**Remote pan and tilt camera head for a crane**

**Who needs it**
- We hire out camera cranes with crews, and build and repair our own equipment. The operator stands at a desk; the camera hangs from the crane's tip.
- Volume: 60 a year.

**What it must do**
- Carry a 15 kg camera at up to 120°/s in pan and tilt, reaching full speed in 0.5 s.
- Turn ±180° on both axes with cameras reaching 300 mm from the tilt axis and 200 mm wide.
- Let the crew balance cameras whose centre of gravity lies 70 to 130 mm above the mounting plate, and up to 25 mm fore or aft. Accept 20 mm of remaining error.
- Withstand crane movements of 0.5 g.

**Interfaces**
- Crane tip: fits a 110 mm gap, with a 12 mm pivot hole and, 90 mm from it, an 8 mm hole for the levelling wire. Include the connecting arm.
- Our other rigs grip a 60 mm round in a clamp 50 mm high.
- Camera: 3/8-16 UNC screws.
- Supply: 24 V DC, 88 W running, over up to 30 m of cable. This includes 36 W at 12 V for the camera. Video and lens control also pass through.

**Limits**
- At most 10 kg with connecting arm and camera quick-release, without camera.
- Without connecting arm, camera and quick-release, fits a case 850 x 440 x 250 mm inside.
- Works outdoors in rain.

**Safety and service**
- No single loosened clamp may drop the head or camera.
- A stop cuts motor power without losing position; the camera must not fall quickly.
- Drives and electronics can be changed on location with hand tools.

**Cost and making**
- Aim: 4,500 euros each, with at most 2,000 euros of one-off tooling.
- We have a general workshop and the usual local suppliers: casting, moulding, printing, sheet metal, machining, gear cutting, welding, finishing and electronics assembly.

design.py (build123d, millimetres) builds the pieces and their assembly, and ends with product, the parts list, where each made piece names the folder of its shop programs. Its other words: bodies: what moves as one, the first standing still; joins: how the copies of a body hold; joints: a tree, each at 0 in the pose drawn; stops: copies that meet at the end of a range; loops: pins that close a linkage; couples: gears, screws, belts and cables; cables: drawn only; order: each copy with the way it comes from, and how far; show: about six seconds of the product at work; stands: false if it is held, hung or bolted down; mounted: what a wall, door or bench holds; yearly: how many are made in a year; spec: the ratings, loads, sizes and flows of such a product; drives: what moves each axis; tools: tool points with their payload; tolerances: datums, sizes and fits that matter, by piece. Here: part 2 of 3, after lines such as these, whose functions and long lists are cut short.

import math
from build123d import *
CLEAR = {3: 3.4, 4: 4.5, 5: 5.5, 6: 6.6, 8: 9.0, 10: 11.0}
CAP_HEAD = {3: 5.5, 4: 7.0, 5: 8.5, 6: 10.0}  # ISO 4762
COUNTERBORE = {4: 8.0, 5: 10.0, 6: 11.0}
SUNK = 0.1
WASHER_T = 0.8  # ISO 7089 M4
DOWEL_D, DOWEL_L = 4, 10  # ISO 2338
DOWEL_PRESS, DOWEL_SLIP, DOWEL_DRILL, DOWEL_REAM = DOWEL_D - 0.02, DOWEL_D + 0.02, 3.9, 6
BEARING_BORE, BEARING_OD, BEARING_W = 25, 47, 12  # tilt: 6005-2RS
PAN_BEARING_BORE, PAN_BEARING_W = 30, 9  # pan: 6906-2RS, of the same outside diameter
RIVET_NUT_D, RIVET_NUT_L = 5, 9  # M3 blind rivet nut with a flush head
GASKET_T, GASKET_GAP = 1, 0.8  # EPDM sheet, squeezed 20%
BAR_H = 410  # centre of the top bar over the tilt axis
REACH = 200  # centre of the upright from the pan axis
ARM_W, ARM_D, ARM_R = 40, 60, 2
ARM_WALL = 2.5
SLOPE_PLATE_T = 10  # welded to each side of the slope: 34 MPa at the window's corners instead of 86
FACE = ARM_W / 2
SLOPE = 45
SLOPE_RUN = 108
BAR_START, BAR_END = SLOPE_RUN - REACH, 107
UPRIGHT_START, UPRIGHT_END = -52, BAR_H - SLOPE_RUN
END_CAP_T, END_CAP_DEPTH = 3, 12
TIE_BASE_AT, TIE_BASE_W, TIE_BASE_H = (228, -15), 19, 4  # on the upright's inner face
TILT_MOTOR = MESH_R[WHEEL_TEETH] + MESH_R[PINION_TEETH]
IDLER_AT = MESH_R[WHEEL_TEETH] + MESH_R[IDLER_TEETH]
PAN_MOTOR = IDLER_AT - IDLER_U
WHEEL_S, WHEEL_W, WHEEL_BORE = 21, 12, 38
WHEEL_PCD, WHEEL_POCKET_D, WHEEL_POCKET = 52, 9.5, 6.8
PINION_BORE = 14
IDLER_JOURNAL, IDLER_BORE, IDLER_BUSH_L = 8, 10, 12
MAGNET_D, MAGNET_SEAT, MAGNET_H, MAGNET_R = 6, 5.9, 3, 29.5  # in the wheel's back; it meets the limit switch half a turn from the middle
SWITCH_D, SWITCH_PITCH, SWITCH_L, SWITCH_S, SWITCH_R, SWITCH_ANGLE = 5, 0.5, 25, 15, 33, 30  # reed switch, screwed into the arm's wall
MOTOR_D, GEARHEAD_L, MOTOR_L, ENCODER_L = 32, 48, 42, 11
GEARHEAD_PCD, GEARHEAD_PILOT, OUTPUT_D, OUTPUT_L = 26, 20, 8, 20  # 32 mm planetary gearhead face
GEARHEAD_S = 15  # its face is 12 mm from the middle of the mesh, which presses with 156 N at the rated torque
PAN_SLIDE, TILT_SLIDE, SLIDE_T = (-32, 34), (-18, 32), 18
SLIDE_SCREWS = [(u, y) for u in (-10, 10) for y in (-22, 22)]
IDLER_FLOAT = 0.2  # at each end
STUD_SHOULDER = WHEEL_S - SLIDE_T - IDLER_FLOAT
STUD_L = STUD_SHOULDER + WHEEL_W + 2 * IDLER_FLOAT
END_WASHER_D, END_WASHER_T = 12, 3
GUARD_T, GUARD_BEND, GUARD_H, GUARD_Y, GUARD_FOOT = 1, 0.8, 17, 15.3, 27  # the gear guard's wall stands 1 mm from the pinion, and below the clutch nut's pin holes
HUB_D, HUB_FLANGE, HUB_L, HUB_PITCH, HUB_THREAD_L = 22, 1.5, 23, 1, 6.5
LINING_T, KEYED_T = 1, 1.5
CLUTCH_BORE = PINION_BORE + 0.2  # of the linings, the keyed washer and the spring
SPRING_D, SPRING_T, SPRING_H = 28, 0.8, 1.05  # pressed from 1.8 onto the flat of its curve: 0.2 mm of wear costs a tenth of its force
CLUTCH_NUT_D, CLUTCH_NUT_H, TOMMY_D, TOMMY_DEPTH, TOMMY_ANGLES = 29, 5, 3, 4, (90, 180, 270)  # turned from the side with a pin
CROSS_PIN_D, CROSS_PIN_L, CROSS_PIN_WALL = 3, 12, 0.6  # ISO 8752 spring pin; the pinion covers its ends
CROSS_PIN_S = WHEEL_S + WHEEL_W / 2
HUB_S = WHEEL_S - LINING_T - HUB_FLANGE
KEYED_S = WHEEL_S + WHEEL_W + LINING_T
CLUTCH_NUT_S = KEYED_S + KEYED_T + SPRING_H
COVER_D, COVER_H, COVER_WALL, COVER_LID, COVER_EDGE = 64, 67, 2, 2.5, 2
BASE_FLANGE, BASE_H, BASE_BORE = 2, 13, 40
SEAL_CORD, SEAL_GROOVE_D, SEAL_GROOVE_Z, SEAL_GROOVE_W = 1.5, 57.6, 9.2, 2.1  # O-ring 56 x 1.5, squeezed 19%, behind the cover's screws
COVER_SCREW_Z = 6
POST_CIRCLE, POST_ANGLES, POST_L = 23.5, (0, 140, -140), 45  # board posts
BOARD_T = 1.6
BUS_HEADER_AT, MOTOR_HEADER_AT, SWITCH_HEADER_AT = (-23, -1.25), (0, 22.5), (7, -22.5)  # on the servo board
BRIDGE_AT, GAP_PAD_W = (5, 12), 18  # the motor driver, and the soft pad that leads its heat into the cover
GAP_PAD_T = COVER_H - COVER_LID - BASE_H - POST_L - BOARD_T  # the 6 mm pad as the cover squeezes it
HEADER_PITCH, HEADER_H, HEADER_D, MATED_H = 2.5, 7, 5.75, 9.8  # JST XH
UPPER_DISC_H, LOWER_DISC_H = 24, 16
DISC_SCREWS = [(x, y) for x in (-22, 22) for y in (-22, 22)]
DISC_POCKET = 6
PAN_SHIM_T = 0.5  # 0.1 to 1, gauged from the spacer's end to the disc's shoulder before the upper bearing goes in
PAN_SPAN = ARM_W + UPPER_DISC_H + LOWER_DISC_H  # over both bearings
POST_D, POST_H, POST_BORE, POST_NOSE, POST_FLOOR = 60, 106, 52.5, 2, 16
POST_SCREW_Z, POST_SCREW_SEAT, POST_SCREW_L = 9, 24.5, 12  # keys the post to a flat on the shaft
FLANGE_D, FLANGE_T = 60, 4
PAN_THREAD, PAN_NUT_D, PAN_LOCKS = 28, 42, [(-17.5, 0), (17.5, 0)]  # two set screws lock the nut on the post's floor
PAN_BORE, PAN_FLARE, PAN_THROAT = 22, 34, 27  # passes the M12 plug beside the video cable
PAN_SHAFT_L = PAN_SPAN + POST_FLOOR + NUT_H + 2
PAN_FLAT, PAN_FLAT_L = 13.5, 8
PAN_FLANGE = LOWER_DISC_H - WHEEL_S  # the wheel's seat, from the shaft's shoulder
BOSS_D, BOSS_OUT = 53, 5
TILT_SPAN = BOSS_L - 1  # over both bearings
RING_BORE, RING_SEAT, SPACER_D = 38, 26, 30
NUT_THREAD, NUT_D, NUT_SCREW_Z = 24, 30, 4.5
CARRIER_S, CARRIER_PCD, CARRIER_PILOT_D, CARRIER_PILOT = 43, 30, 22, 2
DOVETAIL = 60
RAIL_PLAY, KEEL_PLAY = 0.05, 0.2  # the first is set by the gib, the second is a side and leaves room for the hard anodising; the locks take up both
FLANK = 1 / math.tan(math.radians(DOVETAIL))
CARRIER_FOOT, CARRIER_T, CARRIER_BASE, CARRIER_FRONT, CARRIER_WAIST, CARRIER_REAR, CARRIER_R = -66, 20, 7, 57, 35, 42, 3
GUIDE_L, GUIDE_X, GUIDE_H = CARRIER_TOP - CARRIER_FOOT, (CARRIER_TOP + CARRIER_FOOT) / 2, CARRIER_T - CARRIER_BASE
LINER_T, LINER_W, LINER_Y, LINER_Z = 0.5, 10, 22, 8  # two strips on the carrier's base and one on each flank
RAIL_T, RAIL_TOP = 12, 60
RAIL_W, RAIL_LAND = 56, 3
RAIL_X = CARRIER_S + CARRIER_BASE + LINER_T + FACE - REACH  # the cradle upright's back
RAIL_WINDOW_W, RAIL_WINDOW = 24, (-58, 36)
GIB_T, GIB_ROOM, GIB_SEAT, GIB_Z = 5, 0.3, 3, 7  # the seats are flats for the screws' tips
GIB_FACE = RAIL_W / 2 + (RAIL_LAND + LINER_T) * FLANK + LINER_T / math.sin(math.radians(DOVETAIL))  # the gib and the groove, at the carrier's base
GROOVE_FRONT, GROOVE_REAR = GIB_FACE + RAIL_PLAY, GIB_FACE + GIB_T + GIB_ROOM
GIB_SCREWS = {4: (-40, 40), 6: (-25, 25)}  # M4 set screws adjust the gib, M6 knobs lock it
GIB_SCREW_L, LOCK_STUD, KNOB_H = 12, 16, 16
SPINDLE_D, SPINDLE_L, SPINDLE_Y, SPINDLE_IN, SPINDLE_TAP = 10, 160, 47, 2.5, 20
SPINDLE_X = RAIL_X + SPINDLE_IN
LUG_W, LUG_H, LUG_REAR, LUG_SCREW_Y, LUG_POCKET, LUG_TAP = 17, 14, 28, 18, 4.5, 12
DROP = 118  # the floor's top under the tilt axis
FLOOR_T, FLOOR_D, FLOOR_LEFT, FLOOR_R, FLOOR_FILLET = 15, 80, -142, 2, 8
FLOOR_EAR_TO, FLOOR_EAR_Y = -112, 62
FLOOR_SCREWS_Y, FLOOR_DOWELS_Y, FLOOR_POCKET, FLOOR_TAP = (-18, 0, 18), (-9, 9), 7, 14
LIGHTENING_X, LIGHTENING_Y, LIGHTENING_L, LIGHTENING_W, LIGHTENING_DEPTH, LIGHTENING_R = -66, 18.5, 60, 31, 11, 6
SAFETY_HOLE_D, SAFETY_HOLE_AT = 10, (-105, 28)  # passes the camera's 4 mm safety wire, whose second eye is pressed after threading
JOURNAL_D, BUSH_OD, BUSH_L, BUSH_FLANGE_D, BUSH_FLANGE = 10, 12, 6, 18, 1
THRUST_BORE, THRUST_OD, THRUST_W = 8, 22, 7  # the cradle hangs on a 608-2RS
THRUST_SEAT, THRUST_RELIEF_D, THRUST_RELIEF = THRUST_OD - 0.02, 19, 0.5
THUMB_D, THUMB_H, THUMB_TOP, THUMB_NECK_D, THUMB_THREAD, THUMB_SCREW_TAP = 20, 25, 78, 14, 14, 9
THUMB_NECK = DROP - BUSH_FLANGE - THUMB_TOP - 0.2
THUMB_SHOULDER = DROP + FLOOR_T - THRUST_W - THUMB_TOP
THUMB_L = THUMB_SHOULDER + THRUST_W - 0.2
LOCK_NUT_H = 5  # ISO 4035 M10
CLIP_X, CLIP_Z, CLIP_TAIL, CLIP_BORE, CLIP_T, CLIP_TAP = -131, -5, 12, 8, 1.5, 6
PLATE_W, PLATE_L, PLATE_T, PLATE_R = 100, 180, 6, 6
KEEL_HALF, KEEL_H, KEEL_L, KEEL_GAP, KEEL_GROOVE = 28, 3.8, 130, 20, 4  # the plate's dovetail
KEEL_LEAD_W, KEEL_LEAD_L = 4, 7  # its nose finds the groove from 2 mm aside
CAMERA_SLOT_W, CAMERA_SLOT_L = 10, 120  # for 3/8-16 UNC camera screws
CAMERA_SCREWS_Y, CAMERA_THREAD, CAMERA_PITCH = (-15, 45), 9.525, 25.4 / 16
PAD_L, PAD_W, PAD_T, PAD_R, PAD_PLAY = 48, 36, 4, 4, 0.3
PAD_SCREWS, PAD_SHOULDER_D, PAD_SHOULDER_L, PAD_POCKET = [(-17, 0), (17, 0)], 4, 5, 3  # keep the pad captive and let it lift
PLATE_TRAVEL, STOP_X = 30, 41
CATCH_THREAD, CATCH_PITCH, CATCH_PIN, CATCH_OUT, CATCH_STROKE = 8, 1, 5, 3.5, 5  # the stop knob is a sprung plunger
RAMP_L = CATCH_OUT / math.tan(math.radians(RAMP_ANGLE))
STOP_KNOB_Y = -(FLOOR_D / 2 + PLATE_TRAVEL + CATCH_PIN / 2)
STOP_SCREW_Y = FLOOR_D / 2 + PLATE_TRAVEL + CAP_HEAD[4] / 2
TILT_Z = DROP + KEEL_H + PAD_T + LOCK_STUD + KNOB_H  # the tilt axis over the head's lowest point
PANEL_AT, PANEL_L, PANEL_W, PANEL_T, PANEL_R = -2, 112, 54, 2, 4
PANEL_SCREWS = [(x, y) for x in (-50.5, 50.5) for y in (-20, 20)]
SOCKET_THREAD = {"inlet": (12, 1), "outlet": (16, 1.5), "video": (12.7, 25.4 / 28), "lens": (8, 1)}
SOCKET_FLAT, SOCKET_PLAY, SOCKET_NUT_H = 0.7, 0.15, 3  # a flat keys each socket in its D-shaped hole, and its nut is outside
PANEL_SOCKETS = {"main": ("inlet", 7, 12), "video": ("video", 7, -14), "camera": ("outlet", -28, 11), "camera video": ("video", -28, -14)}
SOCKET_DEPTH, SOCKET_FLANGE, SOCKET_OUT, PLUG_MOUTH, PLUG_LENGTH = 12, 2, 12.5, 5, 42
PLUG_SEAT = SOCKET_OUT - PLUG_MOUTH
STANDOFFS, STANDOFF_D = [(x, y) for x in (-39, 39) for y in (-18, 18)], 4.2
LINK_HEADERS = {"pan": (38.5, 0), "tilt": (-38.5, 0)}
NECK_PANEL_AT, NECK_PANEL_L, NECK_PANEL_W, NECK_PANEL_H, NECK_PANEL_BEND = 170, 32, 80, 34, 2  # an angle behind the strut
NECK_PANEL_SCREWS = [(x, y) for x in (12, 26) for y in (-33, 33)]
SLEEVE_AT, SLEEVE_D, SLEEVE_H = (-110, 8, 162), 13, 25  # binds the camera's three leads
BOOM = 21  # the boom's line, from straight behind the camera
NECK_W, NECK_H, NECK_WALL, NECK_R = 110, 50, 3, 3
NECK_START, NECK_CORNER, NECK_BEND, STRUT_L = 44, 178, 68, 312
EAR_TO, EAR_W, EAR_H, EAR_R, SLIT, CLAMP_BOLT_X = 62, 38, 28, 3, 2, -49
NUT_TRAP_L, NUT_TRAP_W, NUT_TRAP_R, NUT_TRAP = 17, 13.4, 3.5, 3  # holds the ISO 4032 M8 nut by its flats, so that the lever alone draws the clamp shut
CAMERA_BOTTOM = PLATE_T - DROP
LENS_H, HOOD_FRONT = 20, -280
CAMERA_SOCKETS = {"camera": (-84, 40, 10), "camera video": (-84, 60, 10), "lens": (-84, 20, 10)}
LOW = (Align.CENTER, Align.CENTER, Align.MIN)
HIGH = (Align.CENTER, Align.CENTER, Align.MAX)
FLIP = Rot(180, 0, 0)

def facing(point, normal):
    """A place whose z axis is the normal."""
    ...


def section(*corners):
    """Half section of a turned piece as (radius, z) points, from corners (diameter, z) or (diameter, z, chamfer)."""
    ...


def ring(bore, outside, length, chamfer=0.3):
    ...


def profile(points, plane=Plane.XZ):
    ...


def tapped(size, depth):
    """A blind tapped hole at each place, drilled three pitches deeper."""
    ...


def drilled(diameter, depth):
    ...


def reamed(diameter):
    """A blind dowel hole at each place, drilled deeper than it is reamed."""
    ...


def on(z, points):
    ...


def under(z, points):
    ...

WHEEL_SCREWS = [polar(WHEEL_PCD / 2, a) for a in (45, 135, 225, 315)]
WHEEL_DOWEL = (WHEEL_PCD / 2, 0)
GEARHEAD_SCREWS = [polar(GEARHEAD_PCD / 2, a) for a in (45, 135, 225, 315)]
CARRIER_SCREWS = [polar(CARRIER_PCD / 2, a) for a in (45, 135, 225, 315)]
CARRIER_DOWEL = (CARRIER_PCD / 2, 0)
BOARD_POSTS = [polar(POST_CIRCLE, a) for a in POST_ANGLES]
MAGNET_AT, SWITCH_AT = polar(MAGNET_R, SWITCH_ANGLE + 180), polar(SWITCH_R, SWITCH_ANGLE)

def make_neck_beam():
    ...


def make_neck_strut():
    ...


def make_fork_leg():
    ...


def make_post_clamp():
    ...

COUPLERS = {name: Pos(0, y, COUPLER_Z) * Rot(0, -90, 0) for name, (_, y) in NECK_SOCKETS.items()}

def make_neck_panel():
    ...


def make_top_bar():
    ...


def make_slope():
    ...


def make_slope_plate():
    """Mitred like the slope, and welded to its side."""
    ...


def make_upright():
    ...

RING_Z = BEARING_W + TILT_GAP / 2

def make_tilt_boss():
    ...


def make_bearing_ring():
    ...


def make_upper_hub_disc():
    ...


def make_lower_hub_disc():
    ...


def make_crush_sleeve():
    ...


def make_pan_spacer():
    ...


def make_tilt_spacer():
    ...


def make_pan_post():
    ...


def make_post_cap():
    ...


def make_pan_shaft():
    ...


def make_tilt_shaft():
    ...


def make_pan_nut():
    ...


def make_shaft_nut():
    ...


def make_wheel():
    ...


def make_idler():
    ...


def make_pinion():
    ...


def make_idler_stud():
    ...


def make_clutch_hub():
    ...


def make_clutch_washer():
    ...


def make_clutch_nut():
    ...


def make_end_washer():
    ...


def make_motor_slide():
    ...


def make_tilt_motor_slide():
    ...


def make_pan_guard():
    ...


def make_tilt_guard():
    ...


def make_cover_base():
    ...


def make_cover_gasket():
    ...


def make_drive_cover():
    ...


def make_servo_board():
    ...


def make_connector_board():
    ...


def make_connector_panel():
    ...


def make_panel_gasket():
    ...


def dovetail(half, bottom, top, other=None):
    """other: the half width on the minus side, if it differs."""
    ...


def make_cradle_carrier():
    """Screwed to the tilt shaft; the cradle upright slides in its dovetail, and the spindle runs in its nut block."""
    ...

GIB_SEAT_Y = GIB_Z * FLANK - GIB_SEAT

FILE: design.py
def make_gib():
    """Lies between the cradle upright and the carrier's rear lip; the screws' tips stand in its seats and keep it there."""
    with BuildPart() as gib:
        extrude(profile([(-GIB_T, 0), (0, 0), (GUIDE_H * FLANK, GUIDE_H), (GUIDE_H * FLANK - GIB_T, GUIDE_H)], Plane.YZ), GUIDE_L / 2, both=True)
        for size, places in GIB_SCREWS.items():
            with Locations(*[facing((x, -GIB_T, GIB_Z), (0, -1, 0)) for x in places]):
                drilled(size + 0.2, GIB_T + GIB_SEAT_Y)
    return gib.part


RAIL_SECTION = [(-RAIL_W / 2, 0), (RAIL_W / 2, 0), *dovetail(RAIL_W / 2, RAIL_LAND, RAIL_T)[1:], (-RAIL_W / 2, RAIL_LAND)]


def rail_outline():
    with BuildSketch() as sketch:
        with Locations(((RAIL_TOP - DROP) / 2, 0)):
            Rectangle(RAIL_TOP + DROP, RAIL_W)
    return sketch.sketch


def make_cradle_upright():
    with BuildPart() as rail:
        extrude(rail_outline(), RAIL_T)
        extrude(profile(RAIL_SECTION, Plane.YZ), DROP, both=True, mode=Mode.INTERSECT)
        with BuildSketch():
            with Locations((sum(RAIL_WINDOW) / 2, 0)):
                SlotOverall(RAIL_WINDOW[1] - RAIL_WINDOW[0], RAIL_WINDOW_W)
        extrude(amount=RAIL_T, mode=Mode.SUBTRACT)
        with Locations(*[facing((-DROP, y, RAIL_T / 2), (-1, 0, 0)) for y in FLOOR_SCREWS_Y]):
            tapped(6, FLOOR_TAP)
        with Locations(*[facing((-DROP, y, RAIL_T / 2), (-1, 0, 0)) for y in FLOOR_DOWELS_Y]):
            reamed(DOWEL_SLIP)
        with Locations(*[facing((RAIL_TOP, y, RAIL_T / 2), (1, 0, 0)) for y in (-LUG_SCREW_Y, LUG_SCREW_Y)]):
            tapped(4, LUG_TAP)
    return rail.part


LUG_SCREWS = [(RAIL_T / 2, y) for y in (-LUG_SCREW_Y, LUG_SCREW_Y)]


def lug_outline():
    with BuildSketch() as sketch:
        with Locations((RAIL_T - LUG_W / 2, (LUG_REAR - CARRIER_FRONT) / 2)):
            RectangleRounded(LUG_W, LUG_REAR + CARRIER_FRONT, CARRIER_R)
    return sketch.sketch


def make_spindle_lug():
    """Steadies the spindle's top, and stops the cradle from sliding out of its carrier."""
    with BuildPart() as lug:
        extrude(lug_outline(), LUG_H)
        with on(LUG_H, LUG_SCREWS):
            CounterBoreHole(CLEAR[4] / 2, COUNTERBORE[4] / 2, LUG_POCKET)
        with on(LUG_H, [(SPINDLE_IN, -SPINDLE_Y)]):
            Hole(SPINDLE_D / 2 + 0.25)
    return lug.part


FLOOR_SCREWS = [(RAIL_X + RAIL_T / 2, y) for y in FLOOR_SCREWS_Y]
FLOOR_DOWELS = [(RAIL_X + RAIL_T / 2, y) for y in FLOOR_DOWELS_Y]
LIGHTENINGS = [(LIGHTENING_X, y) for y in (-LIGHTENING_Y, LIGHTENING_Y)]
KEEL_GROOVE_HALF = KEEL_HALF + (KEEL_GROOVE - KEEL_H) * FLANK + KEEL_PLAY


def floor_outline():
    with BuildSketch() as sketch:
        Polygon((FLOOR_LEFT, -FLOOR_EAR_Y), (FLOOR_EAR_TO, -FLOOR_EAR_Y), (FLOOR_EAR_TO, -FLOOR_D / 2), (PLATE_W / 2, -FLOOR_D / 2), (PLATE_W / 2, FLOOR_D / 2),
                (FLOOR_LEFT, FLOOR_D / 2), align=None)
        fillet([v for v in sketch.vertices() if (v.X, v.Y) == (FLOOR_EAR_TO, -FLOOR_D / 2)], FLOOR_FILLET)
        fillet([v for v in sketch.vertices() if v.X in (FLOOR_LEFT, PLATE_W / 2) or v.Y == -FLOOR_EAR_Y], FLOOR_R)
    return sketch.sketch


def make_cradle_floor():
    with BuildPart() as floor:
        extrude(floor_outline(), -FLOOR_T)
        extrude(profile(dovetail(KEEL_GROOVE_HALF, -KEEL_GROOVE, 0)), FLOOR_D, both=True, mode=Mode.SUBTRACT)
        extrude(profile([(FLOOR_D / 2 - RAMP_L, 0), (FLOOR_D / 2, -CATCH_OUT), (FLOOR_D / 2, 0)], Plane.YZ), PLATE_W, dir=(1, 0, 0), mode=Mode.SUBTRACT)
        with BuildSketch(Plane.XY.offset(-KEEL_GROOVE)):
            RectangleRounded(PAD_L + 2 * PAD_PLAY, PAD_W + 2 * PAD_PLAY, PAD_R + PAD_PLAY)
        extrude(amount=-PAD_T, mode=Mode.SUBTRACT)
        with BuildSketch(Plane.XY.offset(-FLOOR_T)):
            with Locations(*LIGHTENINGS):
                RectangleRounded(LIGHTENING_L, LIGHTENING_W, LIGHTENING_R)
        extrude(amount=LIGHTENING_DEPTH, mode=Mode.SUBTRACT)
        Hole(6 / 2)
        with under(-FLOOR_T, FLOOR_SCREWS):
            CounterBoreHole(CLEAR[6] / 2, COUNTERBORE[6] / 2, FLOOR_POCKET)
        with under(-FLOOR_T, PAD_SCREWS):
            CounterBoreHole(CLEAR[PAD_SHOULDER_D] / 2, COUNTERBORE[PAD_SHOULDER_D] / 2, PAD_POCKET)
        with on(0, [SAFETY_HOLE_AT]):
            Hole(SAFETY_HOLE_D / 2)
        with on(0, FLOOR_DOWELS):
            Hole(DOWEL_PRESS / 2)
        with under(-FLOOR_T, [(SPINDLE_X, -SPINDLE_Y)]):
            drilled(BUSH_OD, FLOOR_T)
            drilled(THRUST_RELIEF_D, THRUST_W + THRUST_RELIEF)
            drilled(THRUST_SEAT, THRUST_W)
            Cone(THRUST_SEAT / 2, THRUST_SEAT / 2 + 0.4, 0.4, align=HIGH, mode=Mode.SUBTRACT)
        with Locations(facing((CLIP_X + CLIP_TAIL, -FLOOR_EAR_Y, CLIP_Z), (0, -1, 0))):
            tapped(3, CLIP_TAP)
    return floor.part


THUMB_WHEEL = section((0, -THUMB_L), (THRUST_BORE - 0.005, -THUMB_L, 0.3), (THRUST_BORE - 0.005, -THUMB_SHOULDER), (JOURNAL_D - 0.04, -THUMB_SHOULDER, 0.3), (JOURNAL_D - 0.04, -THUMB_NECK),
                      (THUMB_NECK_D, -THUMB_NECK, 0.3), (THUMB_NECK_D, -THUMB_H), (THUMB_D, -THUMB_H, 2), (THUMB_D, 0, 1), (0, 0))


def make_thumb_wheel():
    with BuildPart() as wheel:
        revolve(profile(THUMB_WHEEL), Axis.Z)
        tapped(SPINDLE_D, THUMB_THREAD + 1)
        with under(-THUMB_L, [(0, 0)]):
            tapped(4, THUMB_SCREW_TAP)
    return wheel.part


def plate_outline():
    with BuildSketch() as sketch:
        RectangleRounded(PLATE_W, PLATE_L, PLATE_R)
    return sketch.sketch


KEEL_LEADS = [[(side * (KEEL_HALF - KEEL_LEAD_W), -KEEL_L / 2), (side * KEEL_HALF, KEEL_LEAD_L - KEEL_L / 2), (side * KEEL_HALF, -KEEL_L / 2)] for side in (-1, 1)]


def make_sliding_plate():
    with BuildPart() as plate:
        extrude(plate_outline(), PLATE_T)
        extrude(profile(dovetail(KEEL_HALF, -KEEL_H, 0)), KEEL_L / 2, both=True)
        Box(KEEL_GAP, KEEL_L, KEEL_H, align=HIGH, mode=Mode.SUBTRACT)
        for corner in KEEL_LEADS:
            extrude(profile(corner, Plane.XY), KEEL_H, dir=(0, 0, -1), mode=Mode.SUBTRACT)
        with BuildSketch():
            SlotOverall(CAMERA_SLOT_L, CAMERA_SLOT_W, rotation=90)
        extrude(amount=PLATE_T, mode=Mode.SUBTRACT)
        with on(PLATE_T, [(STOP_X, STOP_KNOB_Y)]):
            Hole(CATCH_THREAD / 2)
        with on(PLATE_T, [(-STOP_X, STOP_SCREW_Y)]):
            Hole(4 / 2)
    return plate.part


def make_pressure_pad():
    with BuildPart() as pad:
        with BuildSketch():
            RectangleRounded(PAD_L, PAD_W, PAD_R)
        extrude(amount=PAD_T)
        with on(PAD_T, PAD_SCREWS):
            Hole(3 / 2)
    return pad.part


# ================================================================ bought parts
def turned(*corners):
    with BuildPart() as part:
        revolve(profile(section(*corners)), Axis.Z)
    return part.part


def screw(size, length, head, top):
    """A socket screw whose head has these corners."""
    with BuildPart() as part:
        revolve(profile(section((0, -length), (size, -length, size / 10), *head, (0, top))), Axis.Z)
        with BuildSketch(Plane.XY.offset(top)):
            RegularPolygon(size * (0.4 if top > size / 1.5 else 0.26), 6, major_radius=False)
        extrude(amount=-size * 0.4, mode=Mode.SUBTRACT)
    return part.part


def cap_screw(size, length):
    return screw(size, length, [(size, 0), (CAP_HEAD[size], 0), (CAP_HEAD[size], size, size / 10)], size)


def countersunk_screw(size, length):
    return screw(size, length, [(size, -0.62 * size), (2.24 * size, 0)], 0)


def button_screw(length):
    return screw(3, length, [(3, 0), (5.7, 0), (5.7, 0.3), (4.8, 1), (2.6, 1.65)], 1.65)


def set_screw(size, length):
    return screw(size, length, [(size, 0)], 0)


def washer(bore, outside, thickness):
    return turned((bore, 0), (outside, 0), (outside, thickness), (bore, thickness))


def spring_pin():
    """As its hole squeezes it, from 3.3 mm."""
    with BuildPart() as pin:
        revolve(profile(ring(CROSS_PIN_D - 2 * CROSS_PIN_WALL, CROSS_PIN_D + 0.04, CROSS_PIN_L, 0.2)), Axis.Z)
        Box(CROSS_PIN_D, 0.3, CROSS_PIN_L, align=(Align.MIN, Align.CENTER, Align.MIN), mode=Mode.SUBTRACT)
    return pin.part


def hexagon_nut(size, across, height):
    with BuildPart() as nut:
        with BuildSketch():
            RegularPolygon(across / 2, 6, major_radius=False)
        extrude(amount=height)
        Hole(size / 2)
    return nut.part


def board_post():
    with BuildPart() as post:
        with BuildSketch():
            RegularPolygon(5.5 / 2, 6, major_radius=False)
        extrude(amount=POST_L)
        Cylinder(3 / 2, 6, align=HIGH)
        with on(POST_L, [(0, 0)]):
            drilled(3, 7)
    return post.part


def end_cap():
    """Without the ribs that grip the tube"""
    with BuildPart() as cap:
        with BuildSketch():
            RectangleRounded(ARM_W, ARM_D, ARM_R)
        extrude(amount=END_CAP_T)
        chamfer(cap.edges().group_by(Axis.Z)[-1], 0.8)
        with BuildSketch():
            RectangleRounded(ARM_W - 2 * ARM_WALL, ARM_D - 2 * ARM_WALL, 1)
            RectangleRounded(ARM_W - 2 * ARM_WALL - 4, ARM_D - 2 * ARM_WALL - 4, 1, mode=Mode.SUBTRACT)
        extrude(amount=-END_CAP_DEPTH)
        Hole(1.5)  # drain
    return cap.part


def gearhead_case():
    with BuildPart() as case:
        revolve(profile(section((8.2, 2), (GEARHEAD_PILOT, 2, 0.3), (GEARHEAD_PILOT, 0), (MOTOR_D, 0, 0.5), (MOTOR_D, -GEARHEAD_L, 0.3), (4.2, -GEARHEAD_L), (4.2, 2 - GEARHEAD_L),
                                (26, 2 - GEARHEAD_L), (26, -12), (8.2, -12))), Axis.Z)
        with on(0, GEARHEAD_SCREWS):
            drilled(3, 6)
    return case.part


def gearhead_output():
    with BuildPart() as output:
        shaft = OUTPUT_D - 0.01
        revolve(profile(section((0, OUTPUT_L), (shaft, OUTPUT_L, 0.5), (shaft, 2), (8.1, 2), (8.1, -12.1), (25, -12.1), (25, 2.1 - GEARHEAD_L), (4.2, 2.1 - GEARHEAD_L),
                                (4.2, 10 - GEARHEAD_L), (0, 10 - GEARHEAD_L))), Axis.Z)
        with Locations(facing((OUTPUT_D / 2, 0, CROSS_PIN_S - GEARHEAD_S), (1, 0, 0))):
            drilled(CROSS_PIN_D, OUTPUT_D)
    return output.part


def motor_stator():
    return turned((4.1, 0), (MOTOR_D, 0, 0.3), (MOTOR_D, -MOTOR_L, 0.3), (4.1, -MOTOR_L), (4.1, 6 - MOTOR_L), (26.6, 6 - MOTOR_L), (26.6, -4), (4.1, -4))


def motor_rotor():
    return turned((0, 9), (4, 9), (4, -4.1), (26, -4.1), (26, 6.1 - MOTOR_L), (4, 6.1 - MOTOR_L), (4, -MOTOR_L - 6), (0, -MOTOR_L - 6))


def encoder():
    return turned((4.4, 0), (MOTOR_D, 0, 0.3), (MOTOR_D, -ENCODER_L, 1), (0, -ENCODER_L), (0, -7), (4.4, -7))


def header(poles):
    with BuildPart() as part:
        length = HEADER_PITCH * poles + 2.4
        Box(length, HEADER_D, HEADER_H, align=LOW)
        with Locations((0, 0, HEADER_H)):
            Box(length - 1.6, HEADER_D - 1.6, 5, align=HIGH, mode=Mode.SUBTRACT)
        with Locations((0, -HEADER_D / 2, HEADER_H)):
            Box(2, 2, 5, align=HIGH, mode=Mode.SUBTRACT)
    return part.part


def header_plug(poles):
    with BuildPart() as part:
        with Locations((0, 0, HEADER_H - 5)):
            Box(HEADER_PITCH * poles + 0.84, HEADER_D - 1.56, MATED_H - HEADER_H + 5, align=LOW)
            with Locations((0, 1 - HEADER_D / 2, 0)):
                Box(1.6, 1.6, 5, align=LOW)
    return part.part


SOCKET_BACK = -PANEL_T - SOCKET_FLANGE


def mating_end(kind):
    """Corners from the panel outward."""
    size = SOCKET_THREAD[kind][0]
    if kind == "outlet":
        return [(size, PLUG_MOUTH, 0.5), (12, PLUG_MOUTH), (12, PLUG_MOUTH - PLUG_SEAT), (0, PLUG_MOUTH - PLUG_SEAT)]
    if kind == "video":
        return [(size, PLUG_MOUTH - 0.5, 0.3), (9.6, PLUG_MOUTH - 0.5), (9.6, SOCKET_OUT, 0.3), (8.3, SOCKET_OUT), (8.3, PLUG_MOUTH), (0, PLUG_MOUTH)]
    return [(size, SOCKET_OUT, 0.3), (size - 3, SOCKET_OUT), (size - 3, PLUG_MOUTH), (0, PLUG_MOUTH)]


def socket(kind, outside, bore=0):
    """Its rear end stands on the board, or, with a bore, takes a second plug. Without its key, bayonet pins and contacts"""
    size = SOCKET_THREAD[kind][0]
    rear = [(0, SOCKET_BACK - 4), (bore, SOCKET_BACK - 4), (bore, SOCKET_BACK - SOCKET_OUT), (outside, SOCKET_BACK - SOCKET_OUT, 0.3)] if bore else [(0, -SOCKET_DEPTH), (outside, -SOCKET_DEPTH)]
    with BuildPart() as part:
        revolve(profile(section(*rear, (outside, SOCKET_BACK), (size + 4, SOCKET_BACK, 0.3), (size + 4, -PANEL_T), (size, -PANEL_T), *mating_end(kind))), Axis.Z)
        with Locations((size / 2, 0, -PANEL_T)):
            Box(2 * SOCKET_FLAT, size, PANEL_T + SOCKET_OUT, align=LOW, mode=Mode.SUBTRACT)
    return part.part


def round_plug(size, pins=False):
    nose = [(0, 0), (size - 3, 0), (size - 3, 0.5 - PLUG_SEAT), (size, 0.5 - PLUG_SEAT, 0.3)] if pins else [(0, PLUG_SEAT), (size, PLUG_SEAT)]
    return turned(*nose, (size, 0), (size + 3, 0, 0.5), (size + 3, 12, 0.5), (size + 1, 12), (size + 1, 13), (size + 2.5, 13), (size + 2.5, 30), (size - 2, PLUG_LENGTH), (0, PLUG_LENGTH))


def bnc_plug():
    return turned((9.56, 0, 0.3), (14.5, 0, 0.5), (14.5, 14, 0.5), (11, 14), (11, 28), (8, PLUG_LENGTH), (0, PLUG_LENGTH), (0, PLUG_SEAT), (9.56, PLUG_SEAT))


def bearing_rings(bore, split, width, outside=BEARING_OD):
    """The balls and seals are left out"""
    return washer(bore, split, width), turned((split + 0.05, 0), (outside, 0, 0.3), (outside, width, 0.3), (split + 0.05, width))


def lock_knob():
    with BuildPart() as knob:
        revolve(profile(section((0, -LOCK_STUD), (6, -LOCK_STUD, 0.6), (6, 0), (12, 0), (25, 7), (25, KNOB_H, 2), (0, KNOB_H))), Axis.Z)
        with PolarLocations(15, 6):
            Cylinder(4, KNOB_H, align=LOW, mode=Mode.SUBTRACT)
    return knob.part


def tie_base():
    with BuildPart() as base:
        Box(TIE_BASE_W, TIE_BASE_W, 1.5, align=LOW)
        Box(TIE_BASE_W / 2, TIE_BASE_W / 2, TIE_BASE_H, align=LOW)
        with Locations((0, 0, 1.5)):
            Box(4, TIE_BASE_W, 1.5, align=LOW, mode=Mode.SUBTRACT)
    return base.part


def clamp_lever():
    with BuildPart() as lever:
        revolve(profile(section((0, -55), (8, -55, 0.8), (8, 0), (13, 0), (13, 7), (17, 7), (17, 24, 2), (0, 24))), Axis.Z)
        with BuildSketch(Plane.YZ.offset(4)):
            with Locations((0, 17)):
                RectangleRounded(12, 10, 3)
        with BuildSketch(Plane.YZ.offset(45)):
            with Locations((0, 22)):
                RectangleRounded(10, 7, 3)
        loft()
    return lever.part


def cable_clip():
    with BuildPart() as clip:
        loop = CLIP_BORE / 2 + CLIP_T
        with BuildSketch():
            with Locations((0, -loop)):
                Circle(loop)
            Rectangle(CLIP_TAIL + 4, CLIP_T, align=(Align.MIN, Align.MAX))
            with Locations((0, -loop)):
                Circle(CLIP_BORE / 2, mode=Mode.SUBTRACT)
        extrude(amount=5, both=True)
        with Locations(facing((CLIP_TAIL, -CLIP_T, 0), (0, -1, 0))):
            drilled(CLEAR[3], CLIP_T)
    return clip.part


def camera_base():
    """Without the latch that locks the camera's wedge in it"""
    with BuildPart() as base:
        extrude(profile([(-26, 0), (26, 0), (36, 16), (36, 24), (-36, 24), (-36, 16)], Plane.XZ.offset(26)), 186, dir=(0, 1, 0))
        with under(0, [(0, y) for y in CAMERA_SCREWS_Y]):
            drilled(CAMERA_THREAD, 10)
        extrude(profile(dovetail(20.05, 17.95, 24), Plane.XZ.offset(26)), 176, dir=(0, 1, 0), mode=Mode.SUBTRACT)
    return base.part


def camera_body():
    with BuildPart() as body:
        bottom = CAMERA_BOTTOM + 24
        with BuildSketch(Plane.YZ):
            Polygon((-110, -60), (-56, -62), (-32, bottom), (230, bottom), (230, 85), (170, 105), (-80, 105), (-110, 80), align=None)
            fillet(vertices(), 8)
        extrude(amount=60, both=True)
        chamfer(body.faces().filter_by(Axis.X).edges(), 5)
        extrude(profile(dovetail(20, bottom - 6, bottom), Plane.XZ.offset(10)), 160, dir=(0, 1, 0))  # wedge
        with BuildSketch(Plane.YZ):  # handle
            Polygon((-150, 80), (-112, 80), (-100, 128), (110, 128), (125, 100), (160, 100), (130, 146), (-150, 146), align=None)
        extrude(amount=14, both=True)
        with Locations((0, -128, 146)):  # accessory shoe
            Box(20, 24, 8, align=LOW)
        with Locations((0, -128, 138)):
            Cylinder(6, 38, rotation=(0, 90, 0))
        with Locations((0, 257, 12)):  # battery
            Box(90, 56, 140)
        with Locations((-76, 40, -15)):  # junction box
            Box(36, 70, 50)
        with Locations(*CAMERA_SOCKETS.values()):  # the camera's own plugs
            Cylinder(8, 30, align=LOW)
            Cylinder(5.5, PLUG_MOUTH + PLUG_LENGTH, align=LOW)
        with Locations((60, 20, 0)):  # cheek pad
            Box(10, 170, 110)
    return body.part


def camera_lens():
    """Built along z from the front of its hood backward."""
    with BuildPart() as lens:
        with BuildSketch():
            RectangleRounded(144, 112, 10)
        with BuildSketch(Plane.XY.offset(48)):
            RectangleRounded(122, 106, 24)
        loft()
        with BuildSketch():
            RectangleRounded(138, 106, 8)
        with BuildSketch(Plane.XY.offset(20)):
            RectangleRounded(122, 102, 16)
        loft(mode=Mode.SUBTRACT)
        revolve(profile(section((0, 48), (100, 48), (100, 66), (88, 66), (88, 74), (92, 74), (92, 104), (82, 104), (82, 140), (74, 140), (74, -110 - HOOD_FRONT), (0, -110 - HOOD_FRONT))), Axis.Z)
        revolve(profile(section((0, 19), (100, 19), (100, 26), (82, 28), (82, 33), (68, 35), (68, 44), (0, 44))), Axis.Z, mode=Mode.SUBTRACT)
        with BuildSketch(Plane.XY.offset(65)):  # zoom grip
            Polygon((-38, -12), (-78, -14), (-103, 14), (-97, 70), (-80, 74), (-36, 22), align=None)
            fillet(vertices(), 8)
        extrude(amount=95)
    return lens.part


def lens_glass():
    with BuildPart() as glass:
        with BuildSketch(Plane.XZ):
            with BuildLine():
                Polyline((0, -10), (0, 0), (34, 0), (34, -3))
                RadiusArc((34, -3), (0, -10), 86)
            make_face()
        revolve(axis=Axis.Z)
    return glass.part


def viewfinder():
    with BuildPart() as finder:
        with BuildSketch(Plane.XZ.offset(150)):
            Polygon((-24, 72), (84, 72), (84, 62), (128, 62), (128, 78), (86, 127), (50, 120), (-24, 118), align=None)
            fillet(vertices(), 4)
        extrude(amount=54)
        with BuildSketch(Plane.XZ.offset(204)):
            with Locations((18, 90)):
                SlotOverall(66, 26)
        extrude(amount=3)
        with Locations((106, -177, 62)):  # eyepiece, turned down
            Cylinder(22, 18, align=HIGH)
            Cylinder(20, 55, align=HIGH)
        with Locations((106, -177, 47)):
            Cylinder(24, 5, align=HIGH)
        with Locations((-36, -165, 96)):  # microphone holder
            Box(44, 26, 30)
    return finder.part


def microphone():
    with BuildPart() as foam:
        Cylinder(21, 78, align=LOW)
        fillet(foam.edges().group_by(Axis.Z)[-1], 12)
    return foam.part


# ================================================================ places
CROSS = Pos(0, 0, TILT_Z)  # where the two axes meet
PAN = CROSS * Pos(0, 0, BAR_H)  # joint frames: x toward the motor, z toward its cover
TILT = CROSS * Pos(-REACH, 0, 0) * Rot(0, -90, 0)
SLANT = CROSS * Pos(SLOPE_RUN / 2 - REACH, 0, BAR_H - SLOPE_RUN / 2) * Rot(0, -SLOPE, 0)
INNER = Pos(0, 0, -FACE) * FLIP  # from a joint frame to the arm's inner face, where z is s
PAN_IN, TILT_IN = PAN * INNER, TILT * INNER
DRIVES = [PAN_IN * Pos(PAN_MOTOR, 0, 0), TILT_IN * Pos(TILT_MOTOR, 0, 0)]
COVERS = [PAN * Pos(PAN_MOTOR, 0, FACE), TILT * Pos(TILT_MOTOR, 0, FACE) * Rot(0, 0, 180)]
BOARDS = [cover * Pos(0, 0, BASE_H + POST_L + BOARD_T) * FLIP for cover in COVERS]
BUS_HEADER = Pos(*BUS_HEADER_AT, BOARD_T) * Rot(0, 0, 90)
MOTOR_HEADER, SWITCH_HEADER = Pos(*MOTOR_HEADER_AT, BOARD_T), Pos(*SWITCH_HEADER_AT, BOARD_T)
WHEELS = [PAN_IN * Pos(0, 0, WHEEL_S), TILT_IN * Pos(0, 0, WHEEL_S)]
SWITCHES = [face * Pos(*SWITCH_AT, SWITCH_S) for face in (PAN_IN, TILT_IN)]
STUD = PAN_IN * Pos(IDLER_AT, 0, SLIDE_T)
PAN_SHOULDER, TILT_SHOULDER = PAN * Pos(0, 0, -FACE - LOWER_DISC_H), TILT * Pos(0, 0, -FACE - BOSS_OUT)
PAN_BEARINGS = [PAN_SHOULDER, PAN_SHOULDER * Pos(0, 0, PAN_SPAN - PAN_BEARING_W)]
TILT_BEARINGS = [TILT_SHOULDER, TILT_SHOULDER * Pos(0, 0, TILT_SPAN - BEARING_W)]
POST_FOOT = PAN * Pos(0, 0, FACE + UPPER_DISC_H)
PAN_NUT, TILT_NUT = POST_FOOT * Pos(0, 0, POST_FLOOR), TILT_SHOULDER * Pos(0, 0, TILT_SPAN)
NECK = POST_FOOT * Pos(0, 0, POST_H - NECK_H / 2) * Rot(0, 0, 90 - BOOM)
STRUT = NECK * Pos(NECK_CORNER, 0, 0) * Rot(0, NECK_BEND, 0)
NECK_PANEL = STRUT * Pos(NECK_PANEL_AT, 0, NECK_H / 2)
PANEL = SLANT * Pos(PANEL_AT, 0, -FACE - GASKET_GAP - PANEL_T)
LINK_BOARD = PANEL * Pos(0, 0, SOCKET_DEPTH)
LINK_PLUGS = {name: LINK_BOARD * Pos(*place, BOARD_T) * Rot(0, 0, 90) for name, place in LINK_HEADERS.items()}
ARM_SOCKETS = {name: PANEL * Pos(x, y) * FLIP for name, (_, x, y) in PANEL_SOCKETS.items()}
BASE_SOCKETS = {name: NECK_PANEL * place for name, place in COUPLERS.items()}
MATED = Pos(0, 0, PLUG_MOUTH)
CARRIER = TILT_IN * Pos(0, 0, CARRIER_S)
GUIDE = CARRIER * Pos(GUIDE_X, 0, CARRIER_BASE)
GIB = GUIDE * Pos(0, -GIB_FACE, 0)
LINERS = [*[GUIDE * Pos(0, side * LINER_Y, 0) for side in (-1, 1)],
          *[GUIDE * Pos(0, side * (half - LINER_Z * FLANK), LINER_Z) * Rot(side * (180 - DOVETAIL), 0, 0) for side, half in ((1, GROOVE_FRONT), (-1, GIB_FACE))]]
LUG = CROSS * Pos(RAIL_X, 0, RAIL_TOP)
FLOOR = CROSS * Pos(0, 0, -DROP)
THUMB = CROSS * Pos(SPINDLE_X, -SPINDLE_Y, -THUMB_TOP)
HEIGHT_LOCKS = [GIB * facing((x, GIB_SEAT_Y - LOCK_STUD, GIB_Z), (0, -1, 0)) for x in GIB_SCREWS[6]]
PLATE_LOCK = FLOOR * Pos(0, 0, -KEEL_H - PAD_T - LOCK_STUD) * FLIP
THRUST = THUMB * Pos(0, 0, -THUMB_SHOULDER - THRUST_W)
CATCH = FLOOR * Pos(STOP_X, STOP_KNOB_Y, PLATE_T)
CLIP = FLOOR * Pos(CLIP_X, -FLOOR_EAR_Y, CLIP_Z)
LENS = CROSS * Pos(0, HOOD_FRONT, LENS_H) * Rot(-90, 0, 0)
ENDS = [THRUST * FLIP, STUD * Pos(0, 0, STUD_L)]
END_SCREW = Pos(0, 0, END_WASHER_T - SUNK)
WHEEL_SEATS = [wheel * Pos(*place, WHEEL_W - WHEEL_POCKET) for wheel in WHEELS for place in WHEEL_SCREWS]
SLIDE_SEATS = [drive * Pos(*place, SLIDE_T + GUARD_T) for drive in DRIVES for place in SLIDE_SCREWS]

if __name__ == "__main__":
    (inner_ring, outer_ring), (pan_inner_ring, pan_outer_ring) = bearing_rings(BEARING_BORE, 32, BEARING_W), bearing_rings(PAN_BEARING_BORE, 35.5, PAN_BEARING_W)
    dowel = turned((0, 0), (DOWEL_D, 0, 0.4), (DOWEL_D, DOWEL_L, 0.4), (0, DOWEL_L))
    wheel, pinion, leg, sleeve, clutch_washer, end_washer = make_wheel(), make_pinion(), make_fork_leg(), make_crush_sleeve(), make_clutch_washer(), make_end_washer()
    clutch_hub, clutch_nut, base, gasket, cover, servo_board = make_clutch_hub(), make_clutch_nut(), make_cover_base(), make_cover_gasket(), make_drive_cover(), make_servo_board()
    thrust_inner_ring, thrust_outer_ring = bearing_rings(THRUST_BORE, 12.5, THRUST_W, THRUST_OD)
    button, panel_screw, m4_washer, cap = button_screw(6), button_screw(10), washer(4.3, 9, WASHER_T), end_cap()
    knob = lock_knob()
    rivet_nut = turned((3.3, 0), (RIVET_NUT_D, 0), (RIVET_NUT_D, -RIVET_NUT_L, 0.3), (3, -RIVET_NUT_L), (3, -4), (3.3, -4))  # without the bulge that sets it
    seal = Torus(SEAL_GROOVE_D / 2 + SEAL_CORD / 2 - 0.15, SEAL_CORD / 2)
    disc_spring = turned((CLUTCH_BORE, 0), (SPRING_D, SPRING_H - SPRING_T), (SPRING_D, SPRING_H), (CLUTCH_BORE, SPRING_T))  # as pressed
    pad_screw = screw(3, PAD_SHOULDER_L + 3.5, [(3, -PAD_SHOULDER_L), (PAD_SHOULDER_D, -PAD_SHOULDER_L), (PAD_SHOULDER_D, 0), (7, 0), (7, 3, 0.3)], 3)
    spindle_bush = turned((JOURNAL_D, BUSH_FLANGE), (BUSH_FLANGE_D, BUSH_FLANGE), (BUSH_FLANGE_D, 0), (BUSH_OD + 0.05, 0), (BUSH_OD + 0.05, -BUSH_L, 0.3), (JOURNAL_D, -BUSH_L))
    camera_screw = turned((0, -14), (CAMERA_THREAD, -14, 0.8), (CAMERA_THREAD, 0), (18, 0), (18, 3.5, 0.5), (0, 3.5))
    stop_sleeve = turned((CATCH_PIN + 0.05, -PLATE_T), (CATCH_THREAD, -PLATE_T, 0.5), (CATCH_THREAD, 0), (18, 0, 0.5), (18, 6), (CATCH_PIN + 0.05, 6))  # without its spring
    stop_knob = turned((0, -PLATE_T - CATCH_OUT), (CATCH_PIN, -PLATE_T - CATCH_OUT, 0.5), (CATCH_PIN, 6), (18, 6), (14, 8), (14, 12), (17, 14), (17, 21, 3), (0, 21))
    grommet = turned((19, 1.5, 0.6), (26, 1.5, 0.5), (26, 0), (PAN_BORE + 0.08, 0), (PAN_BORE + 0.08, -8, 0.4), (19, -8))  # without its slit and ribs
    video_sockets = [BASE_SOCKETS["video"], ARM_SOCKETS["video"], ARM_SOCKETS["camera video"]]
    bus_headers = [*[board * BUS_HEADER for board in BOARDS], *LINK_PLUGS.values()]

    assembly = Compound(children=[
        NECK * make_post_clamp(),  # Post clamp-1
        NECK * make_neck_beam(),  # Neck beam-1
        STRUT * make_neck_strut(),  # Neck strut-1

        *[STRUT * Pos(STRUT_L, side * NECK_W / 2, 0) * Rot(-90 * side, 0, 0) * leg for side in (-1, 1)],  # Fork leg
        NECK * Pos(CLAMP_BOLT_X, -EAR_W / 2 - 1.6, 0) * Rot(90, 0, 0) * Rot(0, 0, 80) * clamp_lever(),  # Clamp lever-1
        NECK * Pos(CLAMP_BOLT_X, -EAR_W / 2, 0) * Rot(90, 0, 0) * washer(8.4, 16, 1.6),  # Clamp washer-1
        NECK * Pos(CLAMP_BOLT_X, EAR_W / 2 - NUT_TRAP, 0) * Rot(-90, 0, 0) * hexagon_nut(8, 13, 6.8),  # Clamp nut-1
        NECK_PANEL * make_neck_panel(),  # Neck panel-1
        *[NECK_PANEL * Pos(*place) * rivet_nut for place in NECK_PANEL_SCREWS],  # Rivet nut
        *[NECK_PANEL * Pos(*place, PANEL_T) * panel_screw for place in NECK_PANEL_SCREWS],  # Panel screw

        POST_FOOT * make_pan_post(),  # Pan post-1
        POST_FOOT * Pos(0, 0, POST_H) * make_post_cap(),  # Post cap-1
        POST_FOOT * facing((0, -PAN_FLAT - POST_SCREW_L, POST_SCREW_Z), (0, -1, 0)) * cap_screw(5, POST_SCREW_L),  # Post screw-1
        PAN_SHOULDER * make_pan_shaft(),  # Pan shaft-1
        *[PAN_SHOULDER * end * grommet for end in (Pos(0, 0, PAN_FLANGE) * FLIP, Pos(0, 0, PAN_SHAFT_L))],  # Cable grommet
        PAN_SHOULDER * Pos(0, 0, PAN_BEARING_W) * make_pan_spacer(),  # Pan spacer-1
        PAN_BEARINGS[1] * FLIP * washer(PAN_BEARING_BORE + 0.1, 35, PAN_SHIM_T),  # Pan shim-1
        PAN * Pos(0, 0, FACE) * make_upper_hub_disc(),  # Upper hub disc-1
        PAN_IN * make_lower_hub_disc(),  # Lower hub disc-1
        *[PAN * Pos(*place, ARM_WALL - FACE) * sleeve for place in DISC_SCREWS],  # Crush sleeve
        *[POST_FOOT * Pos(*place, -DISC_POCKET) * cap_screw(5, 70) for place in DISC_SCREWS],  # Hub screw
        *[place * pan_inner_ring for place in PAN_BEARINGS],  # Pan bearing inner ring
        *[place * pan_outer_ring for place in PAN_BEARINGS],  # Pan bearing outer ring
        PAN_NUT * make_pan_nut(),  # Pan nut-1
        *[PAN_NUT * Pos(*place, 10) * set_screw(4, 10) for place in PAN_LOCKS],  # Pan nut set screw

        PAN * make_top_bar(),  # Top bar-1
        SLANT * make_slope(),  # Slope-1
        *[SLANT * Pos(0, side * (ARM_D + SLOPE_PLATE_T) / 2, 0) * make_slope_plate() for side in (-1, 1)],  # Slope plate
        TILT * make_upright(),  # Upright-1
        PAN * Pos(BAR_END, 0, 0) * Rot(0, 90, 0) * cap,  # End cap-1
        TILT * Pos(UPRIGHT_START, 0, 0) * Rot(0, -90, 0) * cap,  # End cap-2
        TILT_IN * Pos(*TIE_BASE_AT) * tie_base(),  # Tie base-1
        TILT_SHOULDER * make_tilt_boss(),  # Tilt boss-1
        TILT_SHOULDER * Pos(0, 0, BEARING_W) * make_bearing_ring(),  # Bearing ring-1
        TILT_SHOULDER * facing((-RING_SEAT, 0, RING_Z), (-1, 0, 0)) * cap_screw(4, 8),  # Ring screw-1
        TILT_SHOULDER * Pos(0, 0, BEARING_W) * make_tilt_spacer(),  # Tilt spacer-1
        TILT_SHOULDER * make_tilt_shaft(),  # Tilt shaft-1
        *[place * inner_ring for place in TILT_BEARINGS],  # Bearing inner ring
        *[place * outer_ring for place in TILT_BEARINGS],  # Bearing outer ring
        TILT_NUT * make_shaft_nut(),  # Shaft nut-1
        TILT_NUT * facing((0, NUT_D / 2, NUT_SCREW_Z), (0, 1, 0)) * set_screw(3, 3),  # Nut set screw-1

        *[place * wheel for place in WHEELS],  # Wheel
        *[place * Pos(*WHEEL_DOWEL, -FLANGE_T) * dowel for place in WHEELS],  # Dowel
        *[place * m4_washer for place in WHEEL_SEATS],  # Wheel washer
        *[place * Pos(0, 0, WASHER_T) * cap_screw(4, 10) for place in WHEEL_SEATS],  # Wheel screw
        *[place * Pos(*MAGNET_AT, 0.1) * Cylinder(MAGNET_D / 2, MAGNET_H, align=LOW) for place in WHEELS],  # Limit magnet
        *[place * turned((0, -SWITCH_L), (SWITCH_D, -SWITCH_L, 0.3), (SWITCH_D, 0, 0.3), (0, 0)) for place in SWITCHES],  # Limit switch
        STUD * make_idler_stud(),  # Idler stud-1
        STUD * Pos(0, 0, STUD_SHOULDER + IDLER_FLOAT) * make_idler(),  # Idler-1
        STUD * Pos(0, 0, STUD_SHOULDER + IDLER_FLOAT + (WHEEL_W - IDLER_BUSH_L) / 2) * washer(IDLER_JOURNAL, IDLER_BORE + 0.04, IDLER_BUSH_L),  # Idler bush-1
        ENDS[1] * END_SCREW * countersunk_screw(4, 30),  # Idler screw-1
        DRIVES[0] * make_motor_slide(),  # Motor slide-1
        DRIVES[1] * make_tilt_motor_slide(),  # Tilt motor slide-1
        *[DRIVES[0] * Pos(0, 0, SLIDE_T) * Rot(0, 0, turn) * make_pan_guard() for turn in (0, 180)],  # Pan guard
        *[DRIVES[1] * Pos(0, 0, SLIDE_T) * Rot(0, 0, turn) * make_tilt_guard() for turn in (0, 180)],  # Tilt guard
        *[place * m4_washer for place in SLIDE_SEATS],  # Slide washer
        *[place * Pos(0, 0, WASHER_T) * cap_screw(4, 70) for place in SLIDE_SEATS],  # Slide screw
        *[drive * Pos(0, 0, GEARHEAD_S) * gearhead_case() for drive in DRIVES],  # Gearhead case
        *[drive * Pos(0, 0, GEARHEAD_S) * gearhead_output() for drive in DRIVES],  # Gearhead output
        *[drive * Pos(0, 0, GEARHEAD_S - GEARHEAD_L) * motor_stator() for drive in DRIVES],  # Motor stator
        *[drive * Pos(0, 0, GEARHEAD_S - GEARHEAD_L) * motor_rotor() for drive in DRIVES],  # Motor rotor
        *[drive * Pos(0, 0, GEARHEAD_S - GEARHEAD_L - MOTOR_L) * encoder() for drive in DRIVES],  # Encoder
        *[drive * Pos(*place, SLIDE_T - SUNK) * countersunk_screw(3, 8) for drive in DRIVES for place in GEARHEAD_SCREWS],  # Gearhead screw
        *[drive * Pos(0, 0, HUB_S) * clutch_hub for drive in DRIVES],  # Clutch hub
        *[drive * facing((-CROSS_PIN_L / 2, 0, CROSS_PIN_S), (1, 0, 0)) * spring_pin() for drive in DRIVES],  # Clutch pin
        *[drive * Pos(0, 0, s - LINING_T) * washer(CLUTCH_BORE, HUB_D, LINING_T) for drive in DRIVES for s in (WHEEL_S, KEYED_S)],  # Clutch lining
        *[drive * Pos(0, 0, WHEEL_S) * pinion for drive in DRIVES],  # Pinion
        *[drive * Pos(0, 0, KEYED_S) * clutch_washer for drive in DRIVES],  # Clutch washer
        *[drive * Pos(0, 0, KEYED_S + KEYED_T) * disc_spring for drive in DRIVES],  # Clutch disc spring
        *[drive * Pos(0, 0, CLUTCH_NUT_S) * clutch_nut for drive in DRIVES],  # Clutch nut
        *[drive * facing((PINION_BORE / 2 + 6, 0, CLUTCH_NUT_S + CLUTCH_NUT_H / 2), (1, 0, 0)) * set_screw(3, 6) for drive in DRIVES],  # Clutch set screw
        *[place * end_washer for place in ENDS],  # End washer
        ENDS[0] * END_SCREW * countersunk_screw(4, 10),  # End screw-1

        *[place * gasket for place in COVERS],  # Cover gasket
        *[place * base for place in COVERS],  # Cover base
        *[place * Pos(0, 0, SEAL_GROOVE_Z + SEAL_GROOVE_W / 2) * seal for place in COVERS],  # Cover seal
        *[place * Pos(0, 0, BASE_FLANGE) * Rot(0, 0, turn) * cover for place, turn in zip(COVERS, (180, 0))],  # Drive cover
        *[place * facing((0, side * COVER_D / 2, COVER_SCREW_Z), (0, side, 0)) * button for place in COVERS for side in (-1, 1)],  # Cover screw
        *[place * Pos(*post, BASE_H) * board_post() for place in COVERS for post in BOARD_POSTS],  # Board post
        *[place * servo_board for place in BOARDS],  # Servo board
        *[place * Pos(*BRIDGE_AT) * Box(GAP_PAD_W, GAP_PAD_W, GAP_PAD_T, align=HIGH) for place in BOARDS],  # Thermal pad
        *[place * Pos(*post) * FLIP * button for place in BOARDS for post in BOARD_POSTS],  # Board screw
        *[place * header(5) for place in bus_headers],  # Bus header
        *[place * header_plug(5) for place in bus_headers],  # Bus plug
        *[place * MOTOR_HEADER * header(6) for place in BOARDS],  # Motor header
        *[place * MOTOR_HEADER * header_plug(6) for place in BOARDS],  # Motor plug
        *[place * SWITCH_HEADER * header(2) for place in BOARDS],  # Switch header
        *[place * SWITCH_HEADER * header_plug(2) for place in BOARDS],  # Switch plug

        PANEL * make_connector_panel(),  # Connector panel-1
        PANEL * Pos(0, 0, PANEL_T) * make_panel_gasket(),  # Panel gasket-1
        *[PANEL * Pos(*place) * FLIP * panel_screw for place in PANEL_SCREWS],  # Panel screw
        *[PANEL * Pos(*place) * washer(3, STANDOFF_D, SOCKET_DEPTH) for place in STANDOFFS],  # Standoff
        LINK_BOARD * make_connector_board(),  # Connector board-1
        *[LINK_BOARD * Pos(*place, BOARD_T) * button for place in STANDOFFS],  # Board screw
        ARM_SOCKETS["main"] * socket("inlet", 10),  # Round socket-1
        ARM_SOCKETS["main"] * hexagon_nut(12, 15, SOCKET_NUT_H),  # Round socket nut-1
        ARM_SOCKETS["main"] * MATED * round_plug(12),  # Round plug-1
        BASE_SOCKETS["main"] * socket("outlet", 12, 9),  # Round coupler-1
        BASE_SOCKETS["main"] * MATED * round_plug(12, pins=True),  # Round pin plug-1
        ARM_SOCKETS["camera"] * socket("outlet", 10),  # Camera socket-1
        ARM_SOCKETS["camera"] * MATED * round_plug(12, pins=True),  # Camera plug-1
        *[place * hexagon_nut(16, 19, SOCKET_NUT_H) for place in (BASE_SOCKETS["main"], ARM_SOCKETS["camera"])],  # Outlet nut
        video_sockets[0] * socket("video", 9.6, 8.3),  # Video coupler-1
        *[place * socket("video", 10) for place in video_sockets[1:]],  # Video socket
        *[place * hexagon_nut(12.7, 16, SOCKET_NUT_H) for place in video_sockets],  # Video socket nut
        *[place * MATED * bnc_plug() for place in video_sockets[:2]],  # Video plug
        video_sockets[2] * MATED * bnc_plug(),  # Camera video plug-1
        BASE_SOCKETS["lens"] * socket("lens", 10, 8),  # Remote socket-1
        BASE_SOCKETS["lens"] * hexagon_nut(8, 11, SOCKET_NUT_H),  # Remote socket nut-1
        BASE_SOCKETS["lens"] * MATED * round_plug(8),  # Remote plug-1
        CROSS * Pos(SLEEVE_AT) * washer(SLEEVE_D - 1.5, SLEEVE_D, SLEEVE_H),  # Cable sleeve-1

        CARRIER * make_cradle_carrier(),  # Cradle carrier-1
        CARRIER * Pos(*CARRIER_DOWEL, -DOWEL_L / 2) * dowel,  # Dowel-3
        *[CARRIER * Pos(*place, CARRIER_BASE - SUNK) * countersunk_screw(5, 16) for place in CARRIER_SCREWS],  # Carrier screw
        GIB * make_gib(),  # Gib-1
        *[GIB * facing((x, GIB_SEAT_Y - GIB_SCREW_L, GIB_Z), (0, -1, 0)) * set_screw(4, GIB_SCREW_L) for x in GIB_SCREWS[4]],  # Gib screw
        *[place * Box(GUIDE_L, LINER_W, LINER_T, align=LOW) for place in LINERS],  # Slide liner
        *[place * knob for place in HEIGHT_LOCKS],  # Height lock knob
        PLATE_LOCK * knob,  # Plate lock knob-1
        CARRIER * Pos(0, 0, CARRIER_BASE + LINER_T) * make_cradle_upright(),  # Cradle upright-1
        LUG * make_spindle_lug(),  # Spindle lug-1
        *[LUG * Pos(*place, LUG_H - LUG_POCKET) * cap_screw(4, 20) for place in LUG_SCREWS],  # Lug screw
        FLOOR * make_cradle_floor(),  # Cradle floor-1
        *[FLOOR * Pos(*place, -DOWEL_L / 2) * dowel for place in FLOOR_DOWELS],  # Dowel
        *[FLOOR * Pos(*place, FLOOR_POCKET - FLOOR_T) * FLIP * cap_screw(6, 20) for place in FLOOR_SCREWS],  # Floor screw
        FLOOR * Pos(SPINDLE_X, -SPINDLE_Y) * spindle_bush,  # Spindle bush-1
        THRUST * thrust_inner_ring,  # Spindle bearing inner ring-1
        THRUST * thrust_outer_ring,  # Spindle bearing outer ring-1
        THUMB * make_thumb_wheel(),  # Thumb wheel-1
        THUMB * hexagon_nut(SPINDLE_D, 16, LOCK_NUT_H),  # Spindle nut-1
        THUMB * Pos(0, 0, SPINDLE_L - THUMB_THREAD) * turned((0, -SPINDLE_L), (SPINDLE_D, -SPINDLE_L, 0.6), (SPINDLE_D, 0), (0, 0)),  # Height spindle-1
        CLIP * cable_clip(),  # Cable clip-1
        CLIP * facing((CLIP_TAIL, -CLIP_T, 0), (0, -1, 0)) * button,  # Clip screw-1
        FLOOR * Pos(0, 0, -KEEL_H - PAD_T) * make_pressure_pad(),  # Pressure pad-1
        *[FLOOR * Pos(*place, -KEEL_H - PAD_T - PAD_SHOULDER_L) * FLIP * pad_screw for place in PAD_SCREWS],  # Pad screw
        FLOOR * make_sliding_plate(),  # Sliding plate-1
        CATCH * stop_sleeve,  # Stop sleeve-1
        CATCH * stop_knob,  # Stop knob-1
        FLOOR * Pos(-STOP_X, STOP_SCREW_Y) * FLIP * cap_screw(4, 6),  # Stop screw-1
        *[FLOOR * Pos(0, y) * FLIP * camera_screw for y in CAMERA_SCREWS_Y],  # Camera screw

        CROSS * Pos(0, 0, CAMERA_BOTTOM) * camera_base(),  # Camera base plate-1
        CROSS * camera_body(),  # Camera body-1
        LENS * camera_lens(),  # Camera lens-1
        LENS * Pos(0, 0, 44) * lens_glass(),  # Camera glass-1
        CROSS * viewfinder(),  # Camera viewfinder-1
        CROSS * Pos(-48, -178, 96) * Rot(90, 0, 0) * microphone(),  # Camera microphone-1
    ])


# ================================================================ product
def spot(place, x=0, y=0, z=0):
    return [round(v, 2) for v in (place * Pos(x, y, z)).position]


def way(place, x=0, y=0, z=1):
    return [round(v, 4) for v in (place * Pos(x, y, z)).position - place.position]


def each(name, *numbers):
    return [f"{name}-{n}" for n in numbers]


def nth(name, count, k):
    """The k-th set of count copies."""
    return each(name, *range(k * count + 1, (k + 1) * count + 1))


def thread(male, size, pitch, start, end, x=0, y=0):
    return {"male": male, "d": size, "pitch": pitch, "from": [x, y, start], "to": [x, y, end]}


def socket_thread(kind, end):
    """Its fixing thread, from the flange outward."""
    return thread(True, *SOCKET_THREAD[kind], -PANEL_T, end)


def socket_nut(name, kind, article, grams):
    return bought(name, article, "nickel", material="brass C360", grams=grams, threads=[thread(False, *SOCKET_THREAD[kind], 0, SOCKET_NUT_H)])


def made(name, material, finish, **more):
    return {name: {"folder": name.lower().replace(" ", "_"), "material": material, "finish": finish, **more}}


def bought(name, article, finish="stainless steel", **more):
    return {name: {"bought": article, "finish": finish, **more}}


def put(copies, direction=(0, 0, 1), travel=30):
    return {"put": [copies] if isinstance(copies, str) else copies, "from": list(direction), "travel": travel}
